**Background**

Installers bring a multi-fibre cable to a 19-inch rack, splice it to pigtails and patch from the aisle. They need a passive 1U fibre splice box. It is spliced on a bench and bolted in; after that, only patch cords are changed. We expect to sell 4,000 a year at a middling price, where cost counts but a flimsy box comes back.

We make rack and cabling hardware. We cut, punch, press, bend, weld, machine and paint in house, and buy castings, extrusions, mouldings, optical parts and fasteners.

**Goals**

- Present 12 fibres on LC duplex ports, and grow to 24 in the same box.
- Allow more ports to be fitted on the bench: the port field comes away by hand, but needs a tool to free it in service.
- Open for splicing without leaving loose fastenings.
- Set the front face flush with the rack or at least 30 mm back.
- Keep every hand operation under 40 N.

**Constraints**

- IEC 60297 rack: face 482.6 mm wide, unit 44.45 mm high, M6 holes 465.1 mm apart and 31.75 mm above each other, 450 mm between posts.
- At most 330 mm deep behind the posts' front face at any setting, cable fitting included.
- At most 3 kg without the incoming cable.
- Ports to IEC 61754-20, front and rear; pigtails 2 m long with 0.9 mm buffer.
- Fibre bend radius 30 mm or more.
- Crimp splice protectors of 30 x 3.2 x 1.2 mm.
- Round cables of 7 to 11 mm, from the rear, left or right.
- Loads: 20 N of patch cords, a 40 N tug on one, 50 N of cable hanging at the rear, a 50 N hand on top.
- Indoors, -25 to +70 °C, IP20.
- Touchable metal bonded to the rack's earth, with a termination for cable armour.

**Design reasoning**

**What the rack leaves me**

Growth to 24 fibres means twelve duplex places, six fitted and six blanked. The unit is 44.45 mm high, so I make the box 43.6. Between the posts I have 450 mm, and the mounting ears and their screw heads must fit in that too. A box 434 wide, with 2.28 ears, 0.5 washers and 3.1 heads, comes to 445.8.

The hard load is the cable. 50 N hangs about 250 mm behind the face, and 35 mm further back when the box is set back.

**A tray, not a drawer**

A drawer would give access in the rack. But splicing happens on the bench, and a pair of ball slides would take some 25 mm of width and add mass and cost. I choose a fixed tray with a lid that slides off.

The depth follows from the fibres. A plug in its adapter ends 41 mm behind the face. A slack loop of 33 radius on the floor passes below the plugs and reaches to 80. A splice cassette 106 wide then runs from 117 to 223, in a tray 232 deep.

For 24 splices I could set two cassettes side by side. At 160 long each, they would cover the cable tie points at 140 from the centre. I stack them instead, on one M4 stud, with a pin against turning. The second sits straight on the first and takes nut and cover; the stud ends at 37.9, under a lid at 41.9.

The nut clamps the cassette and not its cover: on top of the cover, it would have to come off the stud at each opening. A hole of 9.4 in the cover clears the nut's 8.1 corners, so the cover snaps off and the nut stays.

**Ears that adjust and still hold**

Ears folded from the panel would be cheapest, but can't adjust. Separate angle ears with two slots each slide 35 mm along the walls.

The cable hangs 180 off centre, and an open tray twists easily, so I let the near ear take nine tenths of it. With half the box's weight, that is about 46 N x 285 mm + 13 N x 151 mm = 15 N·m at the rack face. Over rack screws 31.75 apart it makes a pull of 470 N. With 9.8 mm from screw to bend and half the ear's height working, 470 x 9.8 / (21.8 x 2.28² / 6) = 244 MPa. Mild steel 3 mm thick would still see about 140, the least yield I can count on for DC01. S355 at 2.28 has room for this load, but wants an inside radius of 3.5 to bend without cracks. The corner behind the bend will see more, perhaps 290.

The two wall screws are 59 apart. The moment about them is some 10 N·m, so each holds about 205 N with its share of the weight. A 2 kN clamp at friction 0.15 on two faces holds 600.

**The port panel**

I buy LC duplex adapters in the SC simplex footprint, and cut 9.8 x 13.25 openings for a 9.3 x 12.8 body, leaving room for powder. A pitch of 34.6 uses the width and gives fingers space. The adapters' flanges sit behind the panel, so a tug on a cord bears on steel and not on the M2 screws.

The panel is 1.2 steel with 8 mm flanges top and bottom. A 40 N tug in the middle gives 40 x 417 / 4 = 4,170 N·mm, about 105 MPa at a cut-out, and 1 mm of bow. A flat strip would be some forty times softer.

The panel must come off by hand on the bench but not in service, so each end has two fastenings. A push-pull plunger spreads a grommet's legs behind the tray's tab; below it, an M3 countersunk screw fixes the panel in service.

**A lid that leaves nothing loose**

The lid's stepped tongue slides 5 mm under the panel's top flange, which holds it down. A ledge welded behind the panel carries it from below, and its sloping lip lifts a sagging tongue. At the rear a flange meets the wall, and two captive screws draw it tight. Two pins under the lid stop it after 90 mm of travel. Its centre is then near 213, and the side walls carry it as far as 228, so it doesn't tip before it is lifted.

I make it of 0.9 sheet. At 1.2 it would add 0.25 kg and all but use up the mass limit.

**Keeping fibres at 30 mm**

In the cassette, two half hubs of radius 30 set the tightest bend, inside an oval track. A snap-in comb holds twelve protectors at 2.2 pitch. On the floor, the slack lies round a core of 30 radius behind the blanked ports, and the run turns round another at the left wall. Open rings there would let a loop pulled tight reach posts only 25 from its centre, and the run turn sharply round a post at the wall. One half-round moulding serves for both: two make the store's core, and one the turn. Its 7 mm lip keeps the fibres down, and ends where the run rises to the cassette. One open ring guides the fibres on the cassette's right.

The cable enters through an M20 gland for 6 to 12 mm. Four entries, two on each side, serve either direction, and each has a bridge formed in the floor for tying the strength member. Two taller bridges support the cassette.

**Making 4,000 a year**

That is too few for press tools, so the sheet pieces are cut and folded. Tray and panel go on the turret punch, which also forms the tray's bridges. Lid, ledge and ears are outlines with few holes, and are laser cut. All are brushed or tumbled and powder coated, with threads and earth contacts masked. Gaps of 0.5 between folded pieces take two coats and the brake's scatter.

Cassette, cover, comb, cores, ring, blanks, grommets and plungers are injection moulded, with windows or slides to form their undercuts. Adapters, caps, pigtails, gland, clinched bushes, studs and screws are bought.

**Putting it together**

1. Fold the tray, rivet its rear corners, weld stud and pin, coat it, and press in bushes and earth studs. Set the spacer on the stud and stick down the cores and the ring.
2. Weld the ledge to the panel and coat them together. Fit adapters and blanks.
3. Offer the panel to the tray; push in grommets and plungers, then drive the screws.
4. Fit gland, entry plugs and cassette, and drive the cassette's nut with a box spanner. Plug in and coil the pigtails, then close the cover.
5. Cap the ports, screw on the ears and slide the lid shut.

**Check against the brief**

- Ports: met. Six duplex fitted, twelve places, LC on both sides.
- 24 fibres: met for ports and splices. The second cassette is an extra; its cover would end at 29.2, under the lid's pins at 35.9. Room for the slack of twelve more pigtails isn't shown, and has yet to be laid out.
- Port field: met. Two plungers by hand, two screws by tool.
- No loose fastenings on opening: met at the lid, whose screws are captive, and at the cassette, whose cover snaps off over its nut. Missed with a second cassette, where the nut must come off to reach the lower one. A fastening that stays with the upper cassette has yet to be worked out for that extra; the model doesn't have it.
- Set-back: met, 0 to 35 mm.
- Hand forces: to be tested. I estimate 14 N to push a plunger and 18 N to pull it, and about half that once the nylon is moist. The forces on the cover's catches, comb, blanks, plugs and caps have yet to be worked out against the 40 N.
- Rack fit: met. 482.6 x 43.6, and 445.8 behind the ears.
- Depth: met. 290 mm of 330 behind the posts' face at full set-back, to the gland's end.
- Mass: met as drawn, 2.7 kg of 3. The second cassette, six more adapters and twelve pigtails have yet to be added up.
- Bend radius: met at the hubs, with 30, and at the floor's cores, with 30 even if someone pulls the slack tight. To be tested at the cassette's tie: a taut run meets it some 24° askew, with no core to bend round. Missed at the plugs if the slack is pulled tight: a fibre then leaves its boot 74 to 83° askew, which takes at least 30 x 1.29 = 39 mm at 30 radius, and the boot is 17 long. Missed too at the open ring on the cassette's right, where a taut fibre turns sharply round a post. The model has no remedy for either yet: before release, the plugs need a curved guide of 30 radius behind them, and the ring must give way to a core.
- Pigtails: to be tested. The floor store and the cassette's track take the slack, but twelve 2 m tails have yet to be coiled in them.
- Protectors: met, twelve to a comb.
- Cables: met, 6 to 12 mm on either side.
- Cords and tug: met. The tug gives 105 MPa in the panel, of DC01's 140; 20 N of cords at full set-back adds at most 20 x 35 = 700 N·mm to an ear's 15 N·m.
- Hanging cable: 244 MPa of 355 by hand sum; the 290 in the corner and the tray's twist are to be tested.
- Hand on the lid: to be tested. With all edges held it sags 0.0164 x 50 x 232² / 14,500 = 3 mm, and the stud is 4 mm below, with one cassette or two. If the lid touches, the stud takes the load and not the splices. Missed at the ears: at full set-back, a hand on the lid's rear corner adds 50 x 267 = 13 N·m to the near ear's 15, and 244 x 28 / 15 = 455 MPa is over 355. The ears must be thicker; at 3 mm they would still fit between the posts, at 447.2.
- Temperature: to be tested.
- IP20: met when shut; the widest openings are the 5 mm slots under the bridges, and a 12.5 mm sphere must stay out.
- Bonding: studs, serrated washers and masked contacts are there; resistance is to be tested.
- Price: not costed.

One nuisance remains. No spanner fits beside an adapter, so its M2 nuts are held with long-nose pliers.

design.py (build123d, millimetres) builds the pieces and their assembly, and ends with product, the parts list, where each made piece names the folder of its shop programs. Its other words: bodies: what moves as one, the first standing still; joins: how the copies of a body hold; joints: a tree, each at 0 in the pose drawn; after: joints that move first; holds_by: the pair that keeps a setting, or hand, or load; lifts_off: kept on by its weight, or free to be pulled out; flexible: thin and springy; stops: copies that meet at the end of a range; cables: drawn only; order: each copy with the way it comes from, and how far; show: about six seconds of the product at work; stands: false if it is held, hung or bolted down; mounted: what a wall, door or bench holds; limbs: a latch, tab or flap that bends as part of its piece; carries: the load of its use; yearly: how many are made in a year; spec: the ratings, loads, sizes and flows of such a product; tools: tool points with their payload. Part 1 of 2:

FILE: design.py
"""1U 19-inch fixed fibre splice box with six LC duplex adapters."""
from math import cos, radians, sin, tan

from build123d import *


# Rack face, IEC 60297
RACK_W, HEIGHT = 482.6, 43.6
RACK_HOLES, RACK_SLOT = (465.1, 31.75), (10, 7)

# Tray
SHEET, BEND_R, RELIEF = 1.21, 0.8, 0.6
FOLD = SHEET + BEND_R
WIDTH, DEPTH = 434, 232
PLAY = 0.5  # between folded pieces: two coats and the brake's scatter
FLOOR_Z = SHEET + PLAY
FLOOR_TOP = FLOOR_Z + SHEET
WALL_TOP = HEIGHT - SHEET - PLAY
WALL_FRONT = SHEET + FOLD + RELIEF
REAR_W, REAR_TOP = WIDTH - 2 * (FOLD + RELIEF), WALL_TOP - 1.8
TAB_W, TAB_Z, REAR_TAB_Z = 16, (4.5, 36), (8, 36)
RIVET_X, RIVET_Z, RIVET_HOLE, RIVET_GRIP = 208, 22, 3.2, 2 * SHEET
WALL_REAR = DEPTH - RIVET_GRIP + SHEET - FOLD - RELIEF
ENTRY_D, ENTRY_XS, ENTRY_Z = 20.5, (-180, -140, 140, 180), 20  # for M20 glands, EN 62444
BRIDGE_L, BRIDGE_W, BRIDGE_H, BRIDGE_Y = 20, 5, 3.5, 165  # tie points for the strength member
M3_BUSH_HOLE, M4_BUSH_HOLE, BUSH_SHANK = 4.2, 5.4, 0.9  # the usual sizes for self-clinching nuts
STUD_Y, STUD_D, STUD_FLANGE, PIN_X, PIN_D = 130, 4, 0.8, -21, 3  # the middle stud clamps the cassettes, the pin keeps them from turning
STUD_L, SPACER_L = 35, 8  # room for a second cassette, for ports 7 to 12
REST_X, REST_Y, REST_L, REST_H = 55, 175, 56, STUD_FLANGE + SPACER_L  # bridges under the cassette, level with the spacer
EARTH_XS, EARTH_Z, EARTH_D, EARTH_L = (40, 110), 18, 4, 12  # one stud points out to the rack's earth, one in to a cable's armour

# Front panel; its cut-outs take adapters of the SC simplex footprint, with room for the coat
PANEL_W, PANEL_FLANGE = WIDTH - 2 * PLAY, 8
PORTS, FITTED, PORT_SPAN, PORT_Z = 12, 6, 381, 20
PORT_XS = [PORT_SPAN * (k / (PORTS - 1) - 0.5) for k in range(PORTS)]
CUTOUT, PORT_SCREWS, PORT_SCREW_HOLE = (9.8, 13.25), 18, 2.4
KNOB_X, KNOB_Z, KNOB_HOLE, TAB_HOLE = 208.5, HEIGHT / 2, 7, 8.3
PANEL_SCREW_Z, SINK_D, SINK_HOLE = 9.5, 5.6, 3.8

# Lid, in its shut place
LID_SHEET, LID_R, LID_BACK = 0.91, 0.6, 41
LID_FOLD = LID_SHEET + LID_R
LID_W, LID_TOP, SKIRT = 437, WALL_TOP + LID_SHEET, 8
LID_FRONT, LID_REAR = PANEL_FLANGE + 1, DEPTH + LID_SHEET
LID_INNER, TONGUE_W, TONGUE_FRONT, TONGUE_CORNER = 431, 429, 3, 1.5
STEP, STEP_Y, STEP_ANGLE = 1.1, 13, 13  # a gentle step that clears the brake's die
NOTCH_Y = STEP_Y + 1
HANG_D, HANG_X, HANG_Y = 1.5, 210, 5.3  # the lid hangs by these holes to be coated
LOCK_X, LOCK_Z, LOCK_TAB, LOCK_CORNER, LOCK_HOLE = 90, 30, 16, 3, 5.5
LOCK_H, LOCK_LIP, LOCK_THREAD, LOCK_TRAVEL = 6, 1.5, 3.5, 7
LID_TRAVEL, STOP_X, STOP_D, STOP_L = 90, 45, 4, 6  # two pins under the lid meet the rear wall before it can tip
STOP_Y = DEPTH - SHEET - STOP_D / 2 - LID_TRAVEL

# Ledge behind the panel: it carries the lid's tongue and stiffens the panel
LEDGE_W, LEDGE_Y, LEDGE_FOOT, LEDGE_LIP, LEDGE_ANGLE = 396, 9, 33, 6, 20
LEDGE_TOP = WALL_TOP - STEP - 0.3
LEDGE_TAB, LEDGE_TAB_XS = (16, 9), [(a + b) / 2 for a, b in zip(PORT_XS[::2], PORT_XS[1::2])]

# Ears
EAR_SHEET, EAR_CORNER = 2.28, 3
EAR_R = 3.5  # wide enough to bend S355 without cracks
EAR_W = (RACK_W - WIDTH) / 2
EAR_L, EAR_H, EAR_NECK = 115, 32, 7
EAR_SCREWS = ((73, 17.5), (14, 10))  # (y, z); the second, close behind the flange
SET_BACK = 35
EAR_SLOT = (SET_BACK + 4, 4.5)

# Push-pull fastener; z runs from the panel's face into the box
KNOB_D, KNOB_H, KNOB_DOME, NECK_D, NECK_H, GROMMET_D, GROMMET_H = 15.5, 12, 0.7, 8, 9, 12, 2
WAIST_D, BARB_D, SHOULDER_D, SHOULDER_Z = 6.2, 7.3, 8, (2.3, 2.8)  # as moulded, barb and shoulder pass the tab's hole but not the panel's
LEG_Z, LEG_W, LEG_SLOT, LEG_ROOM, BORE_D, LIP_GAP, LIP_Z = (-7, 6.4), 3.2, 1, 8.7, 4.1, 2.1, 5.8
STEM_D, BULB_D, NOSE_D, STROKE = 3.8, 4, 3.4, 5

# Bought LC duplex adapter, IEC 61754-20; z runs from the optical plane to the mouth
BODY, HALF_L, FLANGE_L, FLANGE_T = (9.3, 12.8), 14.65, 21.9, 1.5
FLANGE_HOLE = 2.3  # SC simplex footprint: two M2 screws pass through, to nuts behind the flange
LC_PITCH, LC_PORT, LC_X, LC_FLOOR, LC_NOSE, LC_CATCH = 6.25, 4.69, -1.25, 1.1, 1.3, 9.9
LATCH_W, LEVER_W, RAIL_X, CATCH_X, ROOF_X, SCALLOP = 4.5, 2.6, 1.6, 2.5, 3.7, 2
STUB_D, STUB_L, SLEEVE_D, SLEEVE_L, FERRULE_D = 3, 4, 1.55, 6.8, 1.25
ADAPTER_Y = SHEET + FLANGE_T
CLIP_T, CLIP_R, CLIP_X, CLIP_Y, CLIP_END = 0.15, 0.9, -4.5, 6.25, 3
CLIP_Z, CLIP_L, STRAP_W, CLIP_PLATE_X = 6.3, 9, 4, -3.2
BARB_W, BARB_Z, BARB_ANGLE, BARB_GAP = 2.6, (3.3, 9), 4.5, 0.5
CAP_L, CAP_TIP, CAP_HEAD, CAP_BORE = 16.6, 3.8, 5.9, 2.6
PLUG_L = 38

# Blanking plug
BLANK, BLANK_T, BLANK_RIM = (12, 22.5), 2, 0.6
BLANK_LEG_Y, BLANK_LEG_T, BLANK_LEG_W, BLANK_LEG_L = 4, 0.8, 5, 7

# Splice cassette; it is flat underneath, so that cassettes stack, and stud and pin pass through its front
CASSETTE, CASSETTE_H, CASSETTE_Y, CASSETTE_Z, WALL, DRAFT = (160, 106), 8, 170, FLOOR_TOP + REST_H, 1.5, 1
STUD_HOLE, PIN_SLOT = STUD_D + 0.5, (PIN_D + 2.5, PIN_D + 0.5)
NUT_HOLE = 9.4  # the cover comes off over the nut, which stays on its stud
TRACK_R, TRACK_ARC, TIE_Y = 49, 124, 47
HUB_R, HUB_X, HUB_Y = 30, 28, -15  # the fibres' least bend radius
FINGER, FINGER_T, FINGER_X = (8, 6), 1.2, 20
SPLICES, SPLICE_PITCH, PROTECTOR = 12, 2.2, (30, 1.2, 3.2)
FIN_T, FIN_H, HOLDER_Y = 0.75, 3.6, 30
JAW_W, JAW_XS, NIP_Z, NIP = 3.5, (10, 5.5), 2.9, 0.1
HOLDER = (26, SPLICES * SPLICE_PITCH + FIN_T)
HOOK_W, HOOK_T, HOOK_BARB = 6, 1.1, 0.35
CATCH_AT, CATCH_W, CATCH_T, CATCH_BARB = 50, 12, 1.3, (6, 0.5)
COVER_TOP = CASSETTE_Z + CASSETTE_H + WALL

# Fibre ring, half cores and pigtails; two half cores behind the blanked ports store the slack, a third turns the run at the left wall
RING, RING_H, RING_FINGER, RING_POST = (22, 20), 8, (13, 5), 8
CORE_FOOT, CORE_LIP, CORE_ARC, CORE_LIP_ARC, CORE_TURN = 20, 37, 178, 105, 287  # the lip ends where the run starts to rise
STORE_X, STORE_Y, LOOP_R, RUN_X, RUN_Z, FIBRE_D = 110, 47, 33, -203.5, 6.5, 0.9

SIDES = (-1, 1)
LOW = (Align.CENTER, Align.CENTER, Align.MIN)


def folded(points, thickness, radius):
    """The section of a bent sheet whose middle follows the points."""
    with BuildSketch() as section:
        with BuildLine():
            FilletPolyline(*points, radius=radius + thickness / 2)
        trace(line_width=thickness)
    return section.sketch


def turned(*points):
    """A solid of revolution about z, from (radius, z) points."""
    with BuildPart() as solid:
        with BuildSketch(Plane.XZ):
            Polygon(*points, align=None)
        revolve(axis=Axis.Z)
    return solid.part


def between(x, y, z):
    """A block between two values on each axis."""
    with BuildPart() as block:
        with Locations((sum(x) / 2, sum(y) / 2, sum(z) / 2)):
            Box(*(abs(b - a) for a, b in (x, y, z)))
    return block.part


def make_tray():
    half, side, floor = WIDTH / 2, (WIDTH - SHEET) / 2, FLOOR_Z + SHEET / 2
    with BuildPart() as tray:
        # Floor and side walls, rear wall
        with BuildSketch(Plane.XZ.offset(-WALL_FRONT)):
            add(folded([(-side, WALL_TOP), (-side, floor), (side, floor), (side, WALL_TOP)], SHEET, BEND_R))
        extrude(amount=WALL_FRONT - WALL_REAR)
        with BuildSketch(Plane.YZ):
            add(folded([(WALL_REAR, floor), (DEPTH - SHEET / 2, floor), (DEPTH - SHEET / 2, REAR_TOP)], SHEET, BEND_R))
        extrude(amount=REAR_W / 2, both=True)
        # The front tabs carry the panel; the rear ones, riveted to the rear wall, carry the cable's weight
        for root, y, (low, high) in ((WALL_FRONT, 1.5 * SHEET, TAB_Z), (WALL_REAR, DEPTH - RIVET_GRIP + SHEET / 2, REAR_TAB_Z)):
            for s in SIDES:
                with BuildSketch(Plane.XY.offset(low)):
                    add(folded([(s * side, root), (s * side, y), (s * (half - TAB_W), y)], SHEET, BEND_R))
                extrude(amount=high - low)
        # Holes for the grommets, the cable entries, the threaded bushes, the rivets and the earth studs
        with BuildSketch(Plane.XZ.offset(-SHEET)):
            for d, z in ((TAB_HOLE, KNOB_Z), (M3_BUSH_HOLE, PANEL_SCREW_Z)):
                with Locations((-KNOB_X, z), (KNOB_X, z)):
                    Circle(d / 2)
        extrude(amount=-SHEET, mode=Mode.SUBTRACT)
        with BuildSketch(Plane.XZ.offset(-DEPTH)):
            with Locations([(x, ENTRY_Z) for x in ENTRY_XS]):
                Circle(ENTRY_D / 2)
            with Locations([(x, EARTH_Z) for x in EARTH_XS]):
                Circle(EARTH_D / 2)
            for d, x, z in ((M3_BUSH_HOLE, LOCK_X, LOCK_Z), (RIVET_HOLE, RIVET_X, RIVET_Z)):
                with Locations((-x, z), (x, z)):
                    Circle(d / 2)
        extrude(amount=RIVET_GRIP, mode=Mode.SUBTRACT)
        with BuildSketch(Plane.YZ), Locations(*EAR_SCREWS):
            Circle(M4_BUSH_HOLE / 2)
        extrude(amount=half, both=True, mode=Mode.SUBTRACT)
        # A bridge in line with each entry, and two under the cassette
        for xs, y, length, height in ((ENTRY_XS, BRIDGE_Y, BRIDGE_L, BRIDGE_H), ((-REST_X, REST_X), REST_Y, REST_L, REST_H)):
            for z, mode in ((FLOOR_TOP, Mode.ADD), (FLOOR_Z, Mode.SUBTRACT)):
                with BuildSketch(*[Plane.YZ.offset(x) for x in xs]), Locations((y, z)):
                    Trapezoid(length, height, 45, align=(Align.CENTER, Align.MIN))
                extrude(amount=BRIDGE_W / 2, both=True, mode=mode)
    return tray.part


def make_front_panel():
    low, high, face = SHEET / 2, HEIGHT - SHEET / 2, SHEET / 2
    with BuildPart() as panel:
        with BuildSketch(Plane.YZ):
            add(folded([(PANEL_FLANGE, low), (face, low), (face, high), (PANEL_FLANGE, high)], SHEET, BEND_R))
        extrude(amount=PANEL_W / 2, both=True)
        with BuildSketch(Plane.XZ):
            with Locations([(x, PORT_Z) for x in PORT_XS]):
                Rectangle(*CUTOUT)
                with GridLocations(0, PORT_SCREWS, 1, 2):
                    Circle(PORT_SCREW_HOLE / 2)
            with Locations((-KNOB_X, KNOB_Z), (KNOB_X, KNOB_Z)):
                Circle(KNOB_HOLE / 2)
        extrude(amount=-SHEET, mode=Mode.SUBTRACT)
        with Locations(Plane.XZ), Locations((-KNOB_X, PANEL_SCREW_Z), (KNOB_X, PANEL_SCREW_Z)):
            CounterSinkHole(SINK_HOLE / 2, SINK_D / 2, SHEET, 90)
    return panel.part


def make_lid_ledge():
    face, top, slope = 1.5 * SHEET, LEDGE_TOP - SHEET / 2, radians(LEDGE_ANGLE)
    with BuildPart() as ledge:
        # Its lip slopes down, to lift the tongue of a sagging lid
        with BuildSketch(Plane.YZ):
            add(folded([(face, LEDGE_FOOT), (face, top), (LEDGE_Y, top), (LEDGE_Y + LEDGE_LIP * cos(slope), top - LEDGE_LIP * sin(slope))], SHEET, BEND_R))
        extrude(amount=LEDGE_W / 2, both=True)
        # Tabs between the ports take the spot welds
        with BuildSketch(Plane.XZ.offset(-SHEET)), Locations([(x, LEDGE_FOOT) for x in LEDGE_TAB_XS]):
            Rectangle(*LEDGE_TAB, align=(Align.CENTER, Align.MAX))
        extrude(amount=-SHEET)
    return ledge.part


def make_lid():
    side, top, rear = (LID_W - LID_SHEET) / 2, LID_TOP - LID_SHEET / 2, LID_REAR - LID_SHEET / 2
    hem, corner = LID_TOP - SKIRT, LID_FOLD + RELIEF
    with BuildPart() as lid:
        # Top and skirts, notched for the tongue and relieved at the rear corners
        with BuildSketch(Plane.XZ.offset(-LID_FRONT)):
            add(folded([(-side, hem), (-side, top), (side, top), (side, hem)], LID_SHEET, LID_R))
        extrude(amount=LID_FRONT - LID_REAR)
        add(between((-LID_INNER / 2, LID_INNER / 2), (0, NOTCH_Y), (0, HEIGHT)), mode=Mode.SUBTRACT)
        add(between((-LID_W, LID_W), (LID_REAR - corner, LID_REAR), (LID_TOP - corner, HEIGHT)), mode=Mode.SUBTRACT)
        # The stepped tongue slips under the panel's flange
        foot = STEP_Y - STEP / tan(radians(STEP_ANGLE))
        with BuildSketch(Plane.YZ):
            add(folded([(NOTCH_Y, top), (STEP_Y, top), (foot, top - STEP), (TONGUE_FRONT, top - STEP)], LID_SHEET, LID_R))
        extrude(amount=TONGUE_W / 2, both=True)
        fillet(lid.edges().filter_by(Axis.Z).group_by(Axis.Y)[0], TONGUE_CORNER)
        with Locations((-HANG_X, HANG_Y, top), (HANG_X, HANG_Y, top)):
            Hole(HANG_D / 2)
        # Rear flange with two tabs for the captive screws
        with BuildSketch(Plane.YZ):
            add(folded([(LID_REAR - corner, top), (rear, top), (rear, hem)], LID_SHEET, LID_R))
        extrude(amount=LID_INNER / 2, both=True)
        with BuildSketch(Plane.XZ.offset(-DEPTH)) as tabs:
            with Locations([(s * LOCK_X, LOCK_Z - LOCK_TAB / 2) for s in SIDES]):
                Rectangle(LOCK_TAB, hem - LOCK_Z + LOCK_TAB / 2, align=(Align.CENTER, Align.MIN))
            fillet(tabs.vertices().group_by(Axis.Y)[0], LOCK_CORNER)
            with Locations([(s * LOCK_X, LOCK_Z) for s in SIDES]):
                Circle(LOCK_HOLE / 2, mode=Mode.SUBTRACT)
        extrude(amount=-LID_SHEET)
    return lid.part


def make_ear_right():
    middle = EAR_SHEET / 2
    with BuildPart() as ear:
        with BuildSketch():
            add(folded([(EAR_W, middle), (middle, middle), (middle, EAR_L)], EAR_SHEET, EAR_R))
        extrude(amount=HEIGHT)
        # The leg stays under the lid's skirt
        with BuildSketch(Plane.YZ), Locations((EAR_NECK, EAR_H)):
            RectangleRounded(2 * EAR_L, HEIGHT, EAR_CORNER, align=Align.MIN)
        extrude(amount=EAR_SHEET, mode=Mode.SUBTRACT)
        fillet(ear.edges().filter_by(Axis.Y).group_by(Axis.X)[-1], EAR_CORNER)
        fillet(ear.edges().filter_by(Axis.X).group_by(Axis.Y)[-1], EAR_CORNER)
        with BuildSketch(Plane.XZ), Locations(((RACK_HOLES[0] - WIDTH) / 2, HEIGHT / 2)), GridLocations(0, RACK_HOLES[1], 1, 2):
            SlotOverall(*RACK_SLOT)
        extrude(amount=-EAR_SHEET, mode=Mode.SUBTRACT)
        with BuildSketch(Plane.YZ), Locations([(y + SET_BACK / 2, z) for y, z in EAR_SCREWS]):
            SlotOverall(*EAR_SLOT)
        extrude(amount=EAR_SHEET, mode=Mode.SUBTRACT)
    return ear.part


def make_ear_left():
    return mirror(make_ear_right(), Plane.YZ)


def grommet_window():
    """The room in neck and flange in which the legs spread."""
    root, tip = LEG_Z
    with BuildPart() as window:
        with BuildSketch(Plane.XY.offset(root)):
            Rectangle(LEG_ROOM, LEG_W + 2 * LEG_SLOT)
        extrude(amount=tip - root, taper=-0.5)
    return window.part


def grommet_blade():
    """The drafted slice that the two legs are cut from."""
    leg, tip = LEG_W / 2, LEG_Z[1]
    with BuildPart() as blade:
        with BuildSketch(Plane.YZ):
            Polygon((-leg - 0.08, -NECK_H), (leg + 0.08, -NECK_H), (leg - 0.06, tip), (0.06 - leg, tip), align=None)
        extrude(amount=LEG_ROOM / 2, both=True)
    return blade.part


def grommet_bore():
    """The plunger's guide, which ends in the ramp of the legs' lips."""
    return turned((0, -NECK_H), (BORE_D / 2 + 0.12, -NECK_H), (BORE_D / 2 + 0.1, LEG_Z[0]), (BORE_D / 2, LIP_Z - 0.8), (LIP_GAP / 2, LIP_Z), (0, LIP_Z))


def make_grommet():
    """The plunger, drawn into their lips, spreads them: the shoulders then bear behind the tray's tab."""
    waist, barb, shoulder, spigot, (foot, crest), tip = WAIST_D / 2, BARB_D / 2, SHOULDER_D / 2, KNOB_HOLE / 2 - 0.1, SHOULDER_Z, LEG_Z[1]
    legs = turned((0, -NECK_H), (waist - 0.1, -NECK_H), (waist, SHEET + 0.1), (barb, SHEET + 0.1), (barb, foot),
                  (shoulder, crest), (shoulder, crest + 0.4), (waist - 0.4, tip), (0, tip))
    with BuildPart() as grommet:
        # Neck, flange, and a spigot in the panel's hole
        add(turned((0, -NECK_H), (NECK_D / 2 - 0.1, -NECK_H), (NECK_D / 2, -GROMMET_H), (GROMMET_D / 2, -GROMMET_H), (GROMMET_D / 2, 0),
                   (spigot, 0), (spigot, SHEET), (0, SHEET)))
        fillet(grommet.edges().filter_by(GeomType.CIRCLE).filter_by_position(Axis.Z, -GROMMET_H, -GROMMET_H), 0.9)
        add([grommet_window(), grommet_blade()], mode=Mode.SUBTRACT)
        add(legs & grommet_blade())
        add(grommet_bore(), mode=Mode.SUBTRACT)
        add(between((-LIP_GAP / 2, LIP_GAP / 2), (-LEG_W, LEG_W), (crest, tip)), mode=Mode.SUBTRACT)
    return grommet.part


def make_plunger():
    rim, stem, bulb, neck, nose = KNOB_D / 2, STEM_D / 2, BULB_D / 2, LIP_GAP / 2 - 0.05, NOSE_D / 2
    bore, home, pulled = BORE_D / 2, LEG_Z[1], LEG_Z[1] + STROKE
    with BuildPart() as plunger:
        with BuildSketch(Plane.XZ) as section:
            with BuildLine():
                # Domed knob; pushed, the lips climb the ramp and click over the bulb; pulled, they close on the neck, and the nose keeps it captive
                TangentArc((0, -KNOB_H), (rim, KNOB_DOME - KNOB_H), tangent=(1, 0))
                Polyline((rim, KNOB_DOME - KNOB_H), (rim, -NECK_H), (bore + 0.05, -NECK_H), (bore - 0.05, 0), (stem, 1), (stem, home), (bulb, home + 0.3), (bulb, home + 1.5),
                         (bulb - 0.4, pulled - 1.3), (neck, pulled - 0.7), (neck, pulled), (nose, pulled), (nose, pulled + 0.5),
                         (neck - 0.2, pulled + 2), (0, pulled + 2), (0, -KNOB_H))
            make_face()
            fillet(section.vertices().group_by(Axis.X)[-1], 0.6)
        revolve(axis=Axis.Z)
    return plunger.part


def make_blanking_plug():
    edge, barb = CUTOUT[1] / 2 - 0.2, CUTOUT[1] / 2 + 0.45
    with BuildPart() as plug:
        with BuildSketch():
            RectangleRounded(*BLANK, 0.5)
        extrude(amount=-BLANK_RIM)
        with BuildSketch(Plane.XY.offset(-BLANK_RIM)):
            RectangleRounded(*BLANK, 0.5)
        with BuildSketch(Plane.XY.offset(-BLANK_T)):
            RectangleRounded(BLANK[0] - 1.6, BLANK[1] - 3, 0.5)
        loft()
        # Two ribs and the legs' feet centre it in the cut-out; from the legs, tongues spring out behind the panel
        with GridLocations(CUTOUT[0] - 1.4, 0, 2, 1):
            Box(1, 2 * BLANK_LEG_Y - 1, 2, align=LOW)
        leg, t, top, catch = BLANK_LEG_Y, BLANK_LEG_T, BLANK_LEG_L, SHEET + 0.35
        with BuildSketch(Plane.YZ):
            Polygon((leg, 0), (edge, 0), (edge, 0.7), (leg + t, 0.7), (leg + t, top - t), (leg + t + 0.6, top - t),
                    (barb - t, catch), (barb, catch), (leg + 2 * t + 0.5, top), (leg, top), align=None)
            mirror(about=Plane.YZ)
        extrude(amount=BLANK_LEG_W / 2, both=True)
    return plug.part


def finger_places():
    """Where the cassette's fingers leave its walls; local y points inward."""
    x, y = CASSETTE[0] / 2 - WALL, CASSETTE[1] / 2 - WALL
    return [Location((a * FINGER_X, b * y), 90 + 90 * b) for a in SIDES for b in SIDES] + [Location((a * x, 0), 90 * a) for a in SIDES]


def hook_places():
    """Where two hooks meet the splice holder's edges; local y points at the holder."""
    return [Location((0, HOLDER_Y + s * (HOLDER[1] / 2 + 0.1)), 90 + 90 * s) for s in SIDES]

def catch_places():
    """Where the cover's four catches pass the cassette's side walls; local y points inward."""
    return [Location((a * CATCH_AT, b * (CASSETTE[1] / 2 + 0.1)), 90 + 90 * b) for a in SIDES for b in SIDES]


def cassette_windows():
    """The windows through which the undersides of fingers and hooks are moulded, and the notches for the cover's catches."""
    with BuildPart() as windows:
        with BuildSketch(), Locations(finger_places()), Locations((0, -0.3)):
            Rectangle(FINGER[0] + 2, FINGER[1] + 1.5, align=(Align.CENTER, Align.MIN))
        extrude(amount=CASSETTE_H - FINGER_T, taper=DRAFT)
        with BuildSketch(), Locations(hook_places()), Locations((0, -0.1)):
            Rectangle(HOOK_W + 2, 2.5, align=(Align.CENTER, Align.MIN))
        extrude(amount=2 * WALL + FIN_H + 0.15, taper=DRAFT)
        with BuildSketch(), Locations(catch_places()):
            Rectangle(CATCH_BARB[0] + 2, 2 * CATCH_BARB[1] + 0.6)
        extrude(amount=WALL, taper=DRAFT)
    return windows.part


def stud_holes(grow):
    """A hole for the stud, and a slot that takes up the error in the pin's place."""
    with BuildSketch() as holes, Locations((0, STUD_Y - CASSETTE_Y)):
        Circle(STUD_HOLE / 2 + grow)
        with Locations((PIN_X, 0)):
            SlotOverall(*(size + 2 * grow for size in PIN_SLOT))
    return holes.sketch

def make_cassette():
    length, width = CASSETTE
    rise = CASSETTE_H - WALL
    with BuildPart() as cassette:
        with BuildSketch():
            RectangleRounded(length, width, 4)
            # Slots for a tie at each corner entry
            with GridLocations(length - 16, 2 * TIE_Y, 2, 2), GridLocations(0, 6, 1, 2):
                Rectangle(3, 1.6, mode=Mode.SUBTRACT)
        extrude(amount=WALL)
        # Side walls and round end walls make the oval track, which fibres enter between them; two half hubs limit their bends
        with BuildSketch(Plane.XY.offset(WALL)):
            with GridLocations(0, width - WALL, 1, 2):
                Rectangle(length - 8, WALL)
            add(stud_holes(WALL))
        extrude(amount=rise, taper=DRAFT)
        lean = rise * tan(radians(DRAFT))
        for x, y, radius, arc in ((length / 2 - TRACK_R, 0, TRACK_R, TRACK_ARC), (HUB_X, HUB_Y, HUB_R + lean, 180)):
            for s in SIDES:
                hub = Plane(origin=(s * x, y, 0), x_dir=(s, 0, 0), z_dir=(0, -s, 0)).rotated((0, 0, -arc / 2))
                with BuildSketch(hub):
                    Polygon((radius - WALL, WALL), (radius, WALL), (radius - lean, CASSETTE_H), (radius - WALL + lean, CASSETTE_H), align=None)
                revolve(axis=Axis(hub.origin, (0, 0, 1)), revolution_arc=arc)
        # Fingers keep the loops down
        with BuildSketch(Plane.XY.offset(WALL)), Locations(finger_places()), Locations((0, -0.8)):
            Rectangle(FINGER[0], FINGER[1] + 0.8, align=(Align.CENTER, Align.MIN))
        extrude(amount=rise, taper=DRAFT)
        # Two hooks and two kerbs seat the splice holder
        with BuildSketch(Plane.XY.offset(WALL)), Locations(hook_places()), Locations((0, -HOOK_T)):
            Rectangle(HOOK_W, HOOK_T + HOOK_BARB + 0.2, align=(Align.CENTER, Align.MIN))
        extrude(amount=rise, taper=DRAFT)
        with Locations(hook_places()), Locations(Location((0, HOOK_BARB + 0.1, CASSETTE_H - 1), (30, 0, 0))):
            Box(HOOK_W + 1, 1, 2, align=(Align.CENTER, Align.MIN, Align.MIN), mode=Mode.SUBTRACT)
        with Locations((0, HOLDER_Y, WALL)), GridLocations(HOLDER[0] + 1.2, 0, 2, 1):
            Box(1, HOLDER[1] - 4, 1, align=LOW)
        add(cassette_windows(), mode=Mode.SUBTRACT)
        with BuildSketch():
            add(stud_holes(0))
        extrude(amount=CASSETTE_H, taper=-DRAFT, mode=Mode.SUBTRACT)
    return cassette.part


def cover_windows():
    """The windows through which the catches' barbs are moulded."""
    with BuildPart() as windows:
        with BuildSketch(Plane.XY.offset(WALL)), Locations(catch_places()), Locations((0, -0.1)):
            Rectangle(CATCH_BARB[0] + 1, 1.4, align=(Align.CENTER, Align.MIN))
        extrude(amount=-CASSETTE_H - 0.1, taper=0.6)
    return windows.part


def make_cassette_cover():
    (barb_w, barb), tip = CATCH_BARB, 0.1 - CASSETTE_H
    with BuildPart() as cover:
        with BuildSketch():
            RectangleRounded(*CASSETTE, 4)
            add(stud_holes(0), mode=Mode.SUBTRACT)
            with Locations((0, STUD_Y - CASSETTE_Y)):
                Circle(NUT_HOLE / 2, mode=Mode.SUBTRACT)
            with Locations(catch_places()):
                Rectangle(CATCH_W, 2 * CATCH_T)
        extrude(amount=WALL)
        # Ribs inside the side walls stop fibres creeping over them
        with GridLocations(0, CASSETTE[1] - 2 * WALL - 1.2, 1, 2):
            Box(2 * FINGER_X - FINGER[0] - 4, 1, 1.2, align=(Align.CENTER, Align.CENTER, Align.MAX))
        # Four catches snap into notches under the side walls
        with BuildSketch(), Locations(catch_places()):
            Rectangle(CATCH_W, CATCH_T, align=(Align.CENTER, Align.MAX))
        extrude(amount=tip, taper=0.6)
        with BuildSketch(*[Plane(place * Plane.YZ.location) for place in catch_places()]):
            Polygon((-barb, tip), (-0.1, tip), (barb, tip + 1), (barb, tip + WALL), (-barb, tip + WALL), align=None)
        extrude(amount=barb_w / 2, both=True)
        add(cover_windows(), mode=Mode.SUBTRACT)
    return cover.part


def jaw_places():
    """Where a pair of jaws grips a protector; neighbouring slots have their jaws apart, so that each springs freely."""
    return [Location((s * JAW_XS[k % 2], SPLICE_PITCH * (k - (SPLICES - 1) / 2))) for k in range(SPLICES) for s in SIDES]


def lofted(rows):
    """A block through rectangles, from (z, length, width) rows."""
    with BuildPart() as block:
        for z, *size in rows:
            with BuildSketch(Plane.XY.offset(z)):
                Rectangle(*size)
        loft(ruled=True)
    return block.part


def holder_windows():
    """The slot between each pair of jaws: clear of the protector at their root, and nipping it near their top; it is moulded through the base."""
    slot = SPLICE_PITCH - FIN_T
    with BuildPart() as windows, Locations(jaw_places()):
        add(lofted([(0, JAW_W + 0.8, slot + 0.05), (WALL, JAW_W + 0.7, slot), (WALL + NIP_Z, JAW_W + 0.4, PROTECTOR[1] - 2 * NIP)]))
    return windows.part


def make_splice_holder():
    pair, top = SPLICE_PITCH + FIN_T, WALL + FIN_H
    with BuildPart() as holder:
        Box(*HOLDER, WALL, align=LOW)
        # Each protector lies between two pairs of opposed jaws, which don't bend it; their tops lead it in
        with Locations(jaw_places()):
            add(lofted([(WALL, JAW_W, pair), (top, JAW_W - 0.08, pair - 0.08)]))
            add(lofted([(WALL + NIP_Z, JAW_W + 0.4, PROTECTOR[1] - 2 * NIP), (top, JAW_W + 0.4, PROTECTOR[1] + 0.4)]), mode=Mode.SUBTRACT)
        add(holder_windows(), mode=Mode.SUBTRACT)
        # Two ledges for the cassette's hooks
        with BuildSketch(Plane.XY.offset(WALL)), GridLocations(0, HOLDER[1] - FIN_T, 1, 2):
            Rectangle(HOOK_W - 2, FIN_T)
        extrude(amount=FIN_H, taper=0.6)
    return holder.part


def ring_places():
    """The outer faces of a fibre ring's two posts; local y points inward."""
    return [Location((s * (RING_POST + WALL), s * 4.5), 90 * s) for s in SIDES]


def ring_windows():
    with BuildPart() as windows:
        with BuildSketch(), Locations(ring_places()), Locations((0, WALL)):
            Rectangle(RING_FINGER[1] + 2, RING_FINGER[0] - 0.5, align=(Align.CENTER, Align.MIN))
        extrude(amount=RING_H - WALL, taper=DRAFT)
    return windows.part


def make_fibre_ring():
    with BuildPart() as ring:
        with BuildSketch():
            RectangleRounded(*RING, 2)
        extrude(amount=WALL)
        # Two staggered fingers; fibres are laid in between them
        with BuildSketch(Plane.XY.offset(WALL)), Locations(ring_places()):
            Rectangle(RING_FINGER[1], RING_FINGER[0], align=(Align.CENTER, Align.MIN))
        extrude(amount=RING_H - WALL, taper=DRAFT)
        add(ring_windows(), mode=Mode.SUBTRACT)
    return ring.part


def make_fibre_core():
    """Half a round core, which keeps taut fibres at their least radius; nothing lies under its lip, so it is moulded without windows."""
    lean, inside, under = RING_H * tan(radians(DRAFT)), HUB_R - WALL / 2, RING_H - WALL
    wall = [(CORE_FOOT, 0), (HUB_R, 0), (HUB_R + lean, RING_H), (HUB_R + lean - WALL, RING_H), (HUB_R - WALL, WALL), (CORE_FOOT, WALL)]
    lip = [(inside, under), (CORE_LIP, under), (CORE_LIP, RING_H), (inside, RING_H)]
    with BuildPart() as core:
        for section, arc in ((wall, CORE_ARC), (lip, CORE_LIP_ARC)):
            with BuildSketch(Plane.XZ):
                Polygon(*section, align=None)
            revolve(axis=Axis((0, 0, 0), (0, 0, -1)), revolution_arc=arc)
    return core.part


# Bought parts

def cross_recess(size, top):
    with BuildPart() as recess:
        for plane in (Plane.XZ, Plane.YZ):
            with BuildSketch(plane):
                Polygon((-size / 2, top), (-size / 8, top - size / 2), (size / 8, top - size / 2), (size / 2, top), align=None)
            extrude(amount=size / 10, both=True)
    return recess.part


def make_pan_screw(d, length, head, height, point):
    with BuildPart() as screw:
        add(turned((0, -length), (max(d / 2 - point / 2, 0.2), -length), (d / 2, point - length), (d / 2, 0), (head / 2, 0), (head / 2, height), (0, height)))
        fillet(screw.edges().filter_by(GeomType.CIRCLE).sort_by(Axis.Z)[-1], height / 2)
        add(cross_recess(d, height), mode=Mode.SUBTRACT)
    return screw.part


def make_panel_screw():
    with BuildPart() as screw:
        add(turned((0, -5.7), (1.2, -5.7), (1.5, -5.4), (1.5, 1.5 - SINK_D / 2), (SINK_D / 2, 0), (SINK_D / 2, 0.3), (0, 0.3)))
        add(cross_recess(3, 0.3), mode=Mode.SUBTRACT)
    return screw.part


def make_nut(d, flats, height):
    with BuildPart() as nut:
        with BuildSketch():
            RegularPolygon(flats / 2, 6, major_radius=False)
            Circle(d / 2, mode=Mode.SUBTRACT)
        extrude(amount=height)
    return nut.part


def make_tube(bore, outside, length):
    return turned((bore / 2, 0), (outside / 2, 0), (outside / 2, length), (bore / 2, length))


def make_bush(d, hole, collar, length):
    bore, shank, barrel = d / 2, hole / 2 + 0.04, 0.8 * d
    return turned((bore, -BUSH_SHANK), (shank, -BUSH_SHANK), (shank, 0), (collar / 2, 0), (collar / 2, 1.5), (barrel, 1.5), (barrel, length), (bore, length))


def make_rivet():
    with BuildPart() as rivet:
        with BuildSketch(Plane.XZ):
            with BuildLine():
                TangentArc((0, 1.8), (2.6, 0), tangent=(1, 0))
                Polyline((2.6, 0), (1.5, 0), (1.5, -RIVET_GRIP), (2.6, -RIVET_GRIP))
                TangentArc((0, -RIVET_GRIP - 1.8), (2.6, -RIVET_GRIP), tangent=(1, 0))
                Line((0, -RIVET_GRIP - 1.8), (0, 1.8))
            make_face()
        revolve(axis=Axis.Z)
    return rivet.part


def make_weld_stud(d, length):
    shank, flange = d / 2, d / 2 + 0.75
    return turned((0, 0), (flange, 0), (flange, STUD_FLANGE), (shank, STUD_FLANGE), (shank, length - 0.4), (shank - 0.4, length), (0, length))


def make_earth_stud():
    return turned((0, 0), (EARTH_D / 2, 0), (EARTH_D / 2, EARTH_L - 0.5), (EARTH_D / 2 - 0.5, EARTH_L), (0, EARTH_L))


def make_gland():
    with BuildPart() as gland:
        add(turned((0, -9), (10, -9), (10, 16), (11.5, 16), (11.5, 20), (8, 25), (0, 25)))
        add(make_nut(20, 24, 4))
        with Locations((0, 0, 7)):
            add(make_nut(20, 24, 9))
        Hole(6)
    return gland.part


def make_entry_plug():
    shank = ENTRY_D / 2 - 0.1
    with BuildPart() as plug:
        add(turned((0, 0), (shank - 0.8, 0), (shank - 0.8, -7), (shank - 0.3, -7), (shank + 0.5, -3), (shank, -SHEET + 0.3), (shank, 0), (12, 0), (11.5, 1.2), (0, 1.2)))
        with PolarLocations(shank, 8):
            Box(4, 2, 7, align=(Align.CENTER, Align.CENTER, Align.MAX), mode=Mode.SUBTRACT)
    return plug.part


def make_lock_ferrule():
    """The fixed part of a captive panel screw: a plain bore, and a short thread at its outer end that retains the screw."""
    shank, lip = LOCK_HOLE / 2 + 0.04, LOCK_H - LOCK_LIP
    return turned((2, -LID_SHEET), (shank, -LID_SHEET), (shank, 0), (4, 0), (4, LOCK_H), (1.5, LOCK_H), (1.5, lip), (2, lip))


def make_lock_screw():
    """Its thread leaves the ferrule's 2 before it meets the rear wall's bush; tightened, its head bonds the lid to the tray."""
    tip, head = LOCK_H - LOCK_THREAD, LOCK_H + LOCK_TRAVEL
    with BuildPart() as screw:
        add(turned((0, tip), (1.5, tip), (1.5, LOCK_H), (1.05, LOCK_H), (1.05, head), (5, head), (5, head + 5), (0, head + 5)))
        add(cross_recess(4, head + 5), mode=Mode.SUBTRACT)
    return screw.part


def clip_seat():
    """The shallow seat round three sides of an adapter half in which the clip lies."""
    play, reach = 0.1, 40
    with BuildPart() as seat:
        add(between((-reach, 0), (-reach, reach), (CLIP_Z - STRAP_W / 2 - play, CLIP_Z + STRAP_W / 2 + play)))
        add(between((CLIP_PLATE_X - play, CLIP_END + play), (-reach, reach), (CLIP_Z - CLIP_L / 2 - play, CLIP_Z + CLIP_L / 2 + play)))
        with BuildSketch():
            RectangleRounded(-2 * CLIP_X, 2 * CLIP_Y, CLIP_R)
        extrude(amount=HALF_L, mode=Mode.SUBTRACT)
    return seat.part


def make_adapter():
    with BuildPart() as adapter:
        # Flange and body of one half
        with BuildSketch() as flange:
            Rectangle(BODY[0], FLANGE_L)
            chamfer(flange.vertices(), 1)
            with GridLocations(0, PORT_SCREWS, 1, 2):
                Circle(FLANGE_HOLE / 2, mode=Mode.SUBTRACT)
        extrude(amount=FLANGE_T)
        Box(*BODY, HALF_L, align=LOW)
        add(clip_seat(), mode=Mode.SUBTRACT)
        # Each port, the slot for the latch's lever between two rails, the channel for its ears, and the room behind the catch
        for x, width, z in (((LC_X - LC_PORT / 2, LC_X + LC_PORT / 2), LC_PORT, (LC_FLOOR, HALF_L)), ((0, ROOF_X), LEVER_W, (STUB_L, HALF_L)),
                            ((RAIL_X, CATCH_X), LATCH_W, (STUB_L, HALF_L)), ((RAIL_X, ROOF_X), LATCH_W, (STUB_L, LC_CATCH))):
            with GridLocations(0, LC_PITCH, 1, 2):
                add(between(x, (-width / 2, width / 2), z), mode=Mode.SUBTRACT)
        with BuildSketch(Plane.XZ), Locations((CATCH_X + SCALLOP, HALF_L)):
            RectangleRounded(2 * SCALLOP + 1, 2 * SCALLOP, SCALLOP - 0.1)
        extrude(amount=BODY[1], both=True, mode=Mode.SUBTRACT)
        # Stubs hold the sleeves, floating, behind a lip
        with Locations((LC_X, 0)), GridLocations(0, LC_PITCH, 1, 2):
            Cylinder(STUB_D / 2, STUB_L, align=LOW)
            Cylinder(SLEEVE_D / 2 + 0.05, SLEEVE_L / 2 + 0.1, align=LOW, mode=Mode.SUBTRACT)
            Hole(FERRULE_D / 2 + 0.08)
        chamfer(adapter.edges().filter_by(GeomType.CIRCLE).filter_by_position(Axis.Z, STUB_L, STUB_L), 0.15)
        mirror(about=Plane.XY)
    return adapter.part


def make_adapter_clip():
    back, side = CLIP_X - CLIP_T / 2, CLIP_Y + CLIP_T / 2
    tip, root = BARB_Z
    with BuildPart() as clip:
        with BuildSketch(Plane.XY.offset(CLIP_Z)):
            add(folded([(CLIP_END, -side), (back, -side), (back, side), (CLIP_END, side)], CLIP_T, CLIP_R))
        extrude(amount=STRAP_W / 2, both=True)
        for s in SIDES:
            add(between((CLIP_PLATE_X, CLIP_END), (s * CLIP_Y, s * (CLIP_Y + CLIP_T)), (CLIP_Z - CLIP_L / 2, CLIP_Z + CLIP_L / 2)))
        # A spring tongue in each side catches in front of the panel
        window = BARB_W / 2 + BARB_GAP
        add(between((-window, window), (-BODY[1], BODY[1]), (tip - BARB_GAP, root + BARB_GAP)), mode=Mode.SUBTRACT)
        rise = (root - tip) * tan(radians(BARB_ANGLE))
        for s in SIDES:
            with BuildSketch(Plane.YZ):
                add(folded([(s * side, root + BARB_GAP), (s * side, root), (s * (side + rise), tip)], CLIP_T, CLIP_R))
            extrude(amount=BARB_W / 2, both=True)
    return clip.part


def make_dust_cap():
    """One bore grips the adapter's stub, the other cores the head."""
    bore, web = STUB_D / 2 - 0.05, CAP_L / 2
    return turned((0, web - 0.5), (bore, web - 0.5), (bore, 0), (CAP_TIP / 2, 0), (CAP_TIP / 2 + 0.35, CAP_L - 1.8), (CAP_HEAD / 2, CAP_L - 0.7),
                  (CAP_HEAD / 2, CAP_L), (CAP_BORE / 2, CAP_L), (CAP_BORE / 2, web + 0.5), (0, web + 0.5))


def make_pigtail_plug():
    """LC plug, IEC 61754-20, as it sits in a port."""
    with BuildPart() as plug:
        with BuildSketch(Plane.XY.offset(LC_NOSE)):
            RectangleRounded(4.47, 4.47, 0.4)
        extrude(amount=20)
        with Locations((0, 0, LC_NOSE)):
            Cylinder(1.55, 3, align=LOW, mode=Mode.SUBTRACT)
        Cylinder(1.249 / 2, 5, align=LOW)
        add(turned((0, 21), (2.2, 21), (1, PLUG_L), (0, PLUG_L)))
        # Latch, trigger and the latch's ears
        ears = CATCH_X - LC_X + 0.6
        with BuildSketch(Plane.XZ):
            Polygon((2, 4.5), (2.6, 4.5), (ears, LC_CATCH), (ears + 0.7, 15), (ears, 15), (ears - 0.7, LC_CATCH), (2, 5.5), align=None)
            Polygon((2, 21), (2, 20), (ears + 0.9, 17.5), (ears + 0.9, 15), (ears + 1.6, 15), (ears + 1.6, 18), align=None)
        extrude(amount=1.15, both=True)
        add(between((ears - 0.7, ears), (-2.15, 2.15), (LC_CATCH - 1.2, LC_CATCH)))
    return plug.part


def pigtail(k):
    """Fibre k runs from its plug round the slack store, back along the left wall and into its splice, in front of all tie points and at 30 radius or more."""
    x, y, z = PORT_XS[k // 2] + LC_X, ADAPTER_Y + PLUG_L, PORT_Z + LC_PITCH * (k % 2 - 0.5)
    out, up = FIBRE_D * (1 - k // 4), FIBRE_D * (k % 4 - 1.5)
    floor, level, r, entry = RUN_Z + up, CASSETTE_Z + 4.2 + up, LOOP_R + out, CASSETTE_Y - TIE_Y + out
    left, right, back, front = (-1, 0, 0), (1, 0, 0), (0, 1, 0), (0, -1, 0)
    turn, fall, across = STORE_Y + r - y, z - floor, RUN_X - out
    way = [((x, y, z), back), ((x + turn, y + turn, floor + fall / 6), (turn, 0, -fall / 3)), ((x + 2 * turn, y + turn, floor), right),
           ((STORE_X, STORE_Y + r, floor), right), ((STORE_X + r, STORE_Y, floor), front), ((STORE_X, STORE_Y - r, floor), left),
           ((across + r, STORE_Y - r, floor), left), ((across, STORE_Y, floor), back), ((across, entry - r, level), back),
           ((across + r, entry, level), right), ((-CASSETTE[0] / 2 + 10, entry, level), right)]
    # Along the cassette's front wall, round its right hub, and into the comb
    lane, slot = CASSETTE_Y - CASSETTE[1] / 2 + 3.5 + out, CASSETTE_Y + HOLDER_Y + SPLICE_PITCH * (k - (SPLICES - 1) / 2)
    hub, splice = HUB_X - k / 2, CASSETTE_Z + 2 * WALL + PROTECTOR[2] / 2
    way += [((-HUB_X, lane, level), right), ((hub, lane, level), right), ((hub + (slot - lane) / 2, (slot + lane) / 2, level), back),
            ((hub, slot, splice), left), ((PROTECTOR[0] / 2, slot, splice), left)]
    return {"d": FIBRE_D, "finish": "orange plastic", "through": [["box", list(point), list(Vector(heading).normalized())] for point, heading in way]}


def outward(x, y, z):
    """A place whose z points to the aisle."""
    return Location((x, y, z), (90, 0, 0))


def inward(x, y, z):
    """A place whose z points to the rear."""
    return Location((x, y, z), (-90, 0, 0))


def sideways(x):
    """The places on the ear screws' axes that lie x from the middle; their z points away from the box."""
    return [Location((s * x, y, z), (0, 90 * s, 0)) for s in SIDES for y, z in EAR_SCREWS]


if __name__ == "__main__":
    adapter, clip, cap, blank = make_adapter(), make_adapter_clip(), make_dust_cap(), make_blanking_plug()
    grommet, plunger, core, plug = make_grommet(), make_plunger(), make_fibre_core(), make_pigtail_plug()
    sleeve, protector = Pos(0, 0, -SLEEVE_L / 2) * make_tube(FERRULE_D, SLEEVE_D, SLEEVE_L), Box(*PROTECTOR, align=LOW)
    adapter_screw, ear_screw, serrated = make_pan_screw(2, 8, 4, 1.6, 0.25), make_pan_screw(4, 10, 8, 3.1, 0.5), make_tube(4.3, 8, 0.5)
    ear_bush, bush = make_bush(4, M4_BUSH_HOLE, 7.9, 7), make_bush(3, M3_BUSH_HOLE, 6.3, 4)
    fitted = PORT_XS[:FITTED]
    fibres = [(x + LC_X, PORT_Z + s * LC_PITCH / 2) for x in fitted for s in SIDES]
    screws = [(x, PORT_Z + s * PORT_SCREWS / 2) for x in fitted for s in SIDES]
    cores = [Location((x, STORE_Y, FLOOR_TOP), (0, 0, turn))
             for x, turn in ((STORE_X, CORE_TURN), (STORE_X, CORE_TURN - 180), (RUN_X + LOOP_R, CORE_TURN))]
    earths = [inward(EARTH_XS[0], DEPTH, EARTH_Z), outward(EARTH_XS[1], DEPTH - SHEET, EARTH_Z)]
    holder_at = Location((0, CASSETTE_Y + HOLDER_Y, CASSETTE_Z + WALL))
    assembly = Compound(children=[
        Location() * make_tray(),  # Tray-1
        Location() * make_front_panel(),  # Front panel-1
        Location() * make_lid_ledge(),  # Lid ledge-1
        Location((0, LID_BACK, 0)) * make_lid(),  # Lid-1
        *[Location((s * STOP_X, STOP_Y + LID_BACK, WALL_TOP), (180, 0, 0)) * make_weld_stud(STOP_D, STOP_L) for s in SIDES],  # Lid stop
        Location((-WIDTH / 2, 0, 0)) * make_ear_left(),  # Left ear-1
        Location((WIDTH / 2, 0, 0)) * make_ear_right(),  # Right ear-1
        *[place * Rot(180, 0, 0) * ear_bush for place in sideways(WIDTH / 2 - SHEET)],  # Ear bush
        *[place * serrated for place in sideways(WIDTH / 2 + EAR_SHEET)],  # Washer
        *[place * ear_screw for place in sideways(WIDTH / 2 + EAR_SHEET + 0.5)],  # Ear screw

        *[inward(s * KNOB_X, 0, KNOB_Z) * grommet for s in SIDES],  # Grommet
        *[inward(s * KNOB_X, 0, KNOB_Z) * plunger for s in SIDES],  # Plunger
        *[outward(s * KNOB_X, 0, PANEL_SCREW_Z) * make_panel_screw() for s in SIDES],  # Panel screw
        *[inward(s * KNOB_X, 2 * SHEET, PANEL_SCREW_Z) * bush for s in SIDES],  # Panel bush
        *[outward(x, ADAPTER_Y, PORT_Z) * adapter for x in fitted],  # Adapter
        *[outward(x, ADAPTER_Y, z) * sleeve for x, z in fibres],  # Sleeve
        *[outward(x, ADAPTER_Y, PORT_Z) * clip for x in fitted],  # Adapter clip
        *[outward(x, 0, z) * adapter_screw for x, z in screws],  # Adapter screw
        *[inward(x, ADAPTER_Y + FLANGE_T, z) * make_nut(2, 4, 1.6) for x, z in screws],  # Adapter nut
        *[outward(x, ADAPTER_Y - LC_FLOOR, z) * cap for x, z in fibres],  # Dust cap
        *[inward(x, 0, PORT_Z) * blank for x in PORT_XS[FITTED:]],  # Blanking plug
        *[inward(x, ADAPTER_Y, z) * plug for x, z in fibres],  # Pigtail plug
        Location((0, STUD_Y, FLOOR_TOP)) * make_weld_stud(STUD_D, STUD_L),  # Cassette stud-1
        Location((PIN_X, STUD_Y, FLOOR_TOP)) * make_weld_stud(PIN_D, STUD_L),  # Cassette pin-1
        Location((0, STUD_Y, FLOOR_TOP + STUD_FLANGE)) * make_tube(4.2, 7, SPACER_L),  # Spacer-1
        Location((0, STUD_Y, COVER_TOP - WALL)) * make_nut(4, 7, 3.2),  # Cassette nut-1
        Location((0, CASSETTE_Y, CASSETTE_Z)) * make_cassette(),  # Cassette-1
        Location((0, CASSETTE_Y, COVER_TOP - WALL)) * make_cassette_cover(),  # Cassette cover-1
        holder_at * make_splice_holder(),  # Splice holder-1

        *[holder_at * Pos(0, 0, WALL) * place * protector for place in GridLocations(0, SPLICE_PITCH, 1, SPLICES)],  # Splice protector
        *[place * core for place in cores],  # Fibre core
        Location((CASSETTE[0] / 2 + LOOP_R, BRIDGE_Y, FLOOR_TOP)) * make_fibre_ring(),  # Fibre ring-1
        *[inward(s * RIVET_X, DEPTH, RIVET_Z) * make_rivet() for s in SIDES],  # Corner rivet
        *[place * Pos(0, 0, -SHEET) * make_earth_stud() for place in earths],  # Earth stud
        *[place * serrated for place in earths],  # Earth washer
        *[place * Pos(0, 0, 0.5) * make_tube(4.3, 9, 0.8) for place in earths],  # Lug washer
        *[place * Pos(0, 0, 1.3) * make_nut(4, 7, 3.2) for place in earths],  # Earth nut
        inward(ENTRY_XS[-1], DEPTH, ENTRY_Z) * make_gland(),  # Cable gland-1
        outward(ENTRY_XS[-1], DEPTH - SHEET, ENTRY_Z) * make_nut(20, 26, 6),  # Gland nut-1
        *[inward(x, DEPTH, ENTRY_Z) * make_entry_plug() for x in ENTRY_XS[:-1]],  # Entry plug
        *[outward(s * LOCK_X, DEPTH - SHEET, LOCK_Z) * bush for s in SIDES],  # Lid bush
        *[inward(s * LOCK_X, LID_REAR + LID_BACK, LOCK_Z) * make_lock_ferrule() for s in SIDES],  # Lid screw ferrule
        *[inward(s * LOCK_X, LID_REAR + LID_BACK, LOCK_Z) * make_lock_screw() for s in SIDES],  # Lid screw
    ])


def named(piece, last, first=1):
    return [f"{piece}-{k}" for k in range(first, last + 1)]


def put(copies, way, travel):
    return {"put": copies, "from": way, "travel": travel}


def thread(male, d, pitch, start, end):
    return [{"male": male, "d": d, "pitch": pitch, "from": [0, 0, start], "to": [0, 0, end]}]


UP, DOWN, FRONT, REAR, LEFT, RIGHT = [0, 0, 1], [0, 0, -1], [0, -1, 0], [0, 1, 0], [-1, 0, 0], [1, 0, 0]
GREY = "#cfd0d0 paint"  # RAL 7035 powder
FIBRES, CORES, LOCK_TURNS = 2 * FITTED, 3, 360 * LOCK_TRAVEL / 0.5
CAPTIVE = "self-clinching captive panel screw M3"
LEGS, LEG_PIVOT, SPREAD = {f"leg {k}{side}": (k, s) for k in (1, 2) for side, s in zip("ab", SIDES)}, -3.5, 5
ADAPTER = "LC duplex adapter, multimode, SC footprint, flanged, with clip and bronze sleeves"
SERRATED = {"bought": "serrated lock washer DIN 6798 A 4.3", "material": "steel", "finish": "zinc steel"}
M3_BUSH = {"bought": "self-clinching threaded bush M3, knurled shank", "material": "steel", "finish": "zinc steel", "threads": thread(False, 3, 0.5, -BUSH_SHANK, 4)}
BOX = ["Tray-1", "Front panel-1", "Lid ledge-1", "Cassette stud-1", "Cassette pin-1", "Spacer-1", "Cassette-1", "Cassette cover-1", "Cassette nut-1",
       "Splice holder-1", "Cable gland-1", "Gland nut-1",
       *[c for piece, count in {"Ear bush": 4, "Washer": 4, "Ear screw": 4, "Grommet": 2, "Panel screw": 2, "Panel bush": 2, "Lid bush": 2, "Corner rivet": 2,
                                "Adapter": FITTED, "Sleeve": FIBRES, "Adapter clip": FITTED, "Adapter screw": FIBRES, "Adapter nut": FIBRES,
                                "Dust cap": FIBRES, "Blanking plug": PORTS - FITTED, "Pigtail plug": FIBRES,
                                "Earth stud": 2, "Earth washer": 2, "Lug washer": 2, "Earth nut": 2,
                                "Splice protector": SPLICES, "Fibre core": CORES, "Fibre ring": 1, "Entry plug": 3}.items() for c in named(piece, count)]]

product = {
    "name": "1U fixed fibre splice box, 6 x LC duplex",
    "yearly": 4000,
    "pieces": {
        "Tray": {"folder": "tray", "material": "steel DC01", "finish": GREY},
        "Front panel": {"folder": "front_panel", "material": "steel DC01", "finish": GREY},
        "Lid ledge": {"folder": "lid_ledge", "material": "steel DC01", "finish": GREY},
        "Lid": {"folder": "lid", "material": "steel DC01", "finish": GREY},
        "Left ear": {"folder": "left_ear", "material": "structural steel S355", "finish": GREY},
        "Right ear": {"folder": "right_ear", "material": "structural steel S355", "finish": GREY},
        "Grommet": {"folder": "grommet", "material": "PA6", "finish": "black plastic", "flexible": True},
        "Plunger": {"folder": "plunger", "material": "PA6", "finish": "black plastic"},
        "Blanking plug": {"folder": "blanking_plug", "material": "PP", "finish": "black plastic"},
        "Cassette": {"folder": "cassette", "material": "ABS", "finish": "#2b2d2f plastic"},
        "Cassette cover": {"folder": "cassette_cover", "material": "PC", "finish": "clear"},
        "Splice holder": {"folder": "splice_holder", "material": "PA6", "finish": "#c0281e plastic", "flexible": True},
        "Fibre ring": {"folder": "fibre_ring", "material": "PA6", "finish": "white plastic"},
        "Fibre core": {"folder": "fibre_core", "material": "PA6", "finish": "white plastic"},
        "Ear screw": {"bought": "ISO7045 M4x10"},
        "Washer": SERRATED,  # bites through the coat, and so bonds the ear to the tray
        "Corner rivet": {"bought": f"RIVET 3x{RIVET_GRIP}"},
        "Cassette nut": {"bought": "ISO4032 M4"},
        "Earth nut": {"bought": "ISO4032 M4"},
        "Earth stud": {"bought": f"STUD M{EARTH_D}x{EARTH_L}"},
        "Earth washer": SERRATED,
        "Lug washer": {"bought": "ISO7089 M4"},
        "Adapter": {"bought": ADAPTER, "material": "PBT-GF30", "finish": "#d6cebe plastic"},
        "Adapter clip": {"bought": ADAPTER, "material": "stainless spring steel 301", "finish": "stainless steel", "flexible": True},
        "Sleeve": {"bought": ADAPTER, "material": "phosphor bronze", "finish": "bronze", "grams": 0.04},
        "Dust cap": {"bought": "dust cap for LC adapters", "material": "PP", "finish": "#f7f3ea plastic", "flexible": True},
        "Adapter screw": {"bought": "ISO7045 M2x8"},
        "Adapter nut": {"bought": "ISO4032 M2"},  # held from behind with long-nose pliers while its screw is driven
        "Panel screw": {"bought": "countersunk screw ISO 7046 M3 x 6", "material": "steel", "finish": "zinc steel", "threads": thread(True, 3, 0.5, -1.3, -5.7)},
        "Ear bush": {"bought": "self-clinching threaded bush M4, knurled shank", "material": "steel", "finish": "zinc steel", "threads": thread(False, 4, 0.7, -BUSH_SHANK, 7)},
        "Panel bush": M3_BUSH,
        "Lid bush": M3_BUSH,
        "Cassette stud": {"bought": "weld stud ISO 13918 PT M4 x 35", "material": "mild steel S235", "finish": "steel", "threads": thread(True, 4, 0.7, STUD_FLANGE, STUD_L)},
        "Cassette pin": {"bought": f"weld pin ISO 13918 UT {PIN_D} x {STUD_L}", "material": "mild steel S235", "finish": GREY},
        "Lid stop": {"bought": f"weld pin ISO 13918 UT {STOP_D} x {STOP_L}", "material": "mild steel S235", "finish": GREY},
        "Spacer": {"bought": "nylon spacer 4.2 x 7 x 8", "material": "PA6", "finish": "#8c1c1c plastic"},
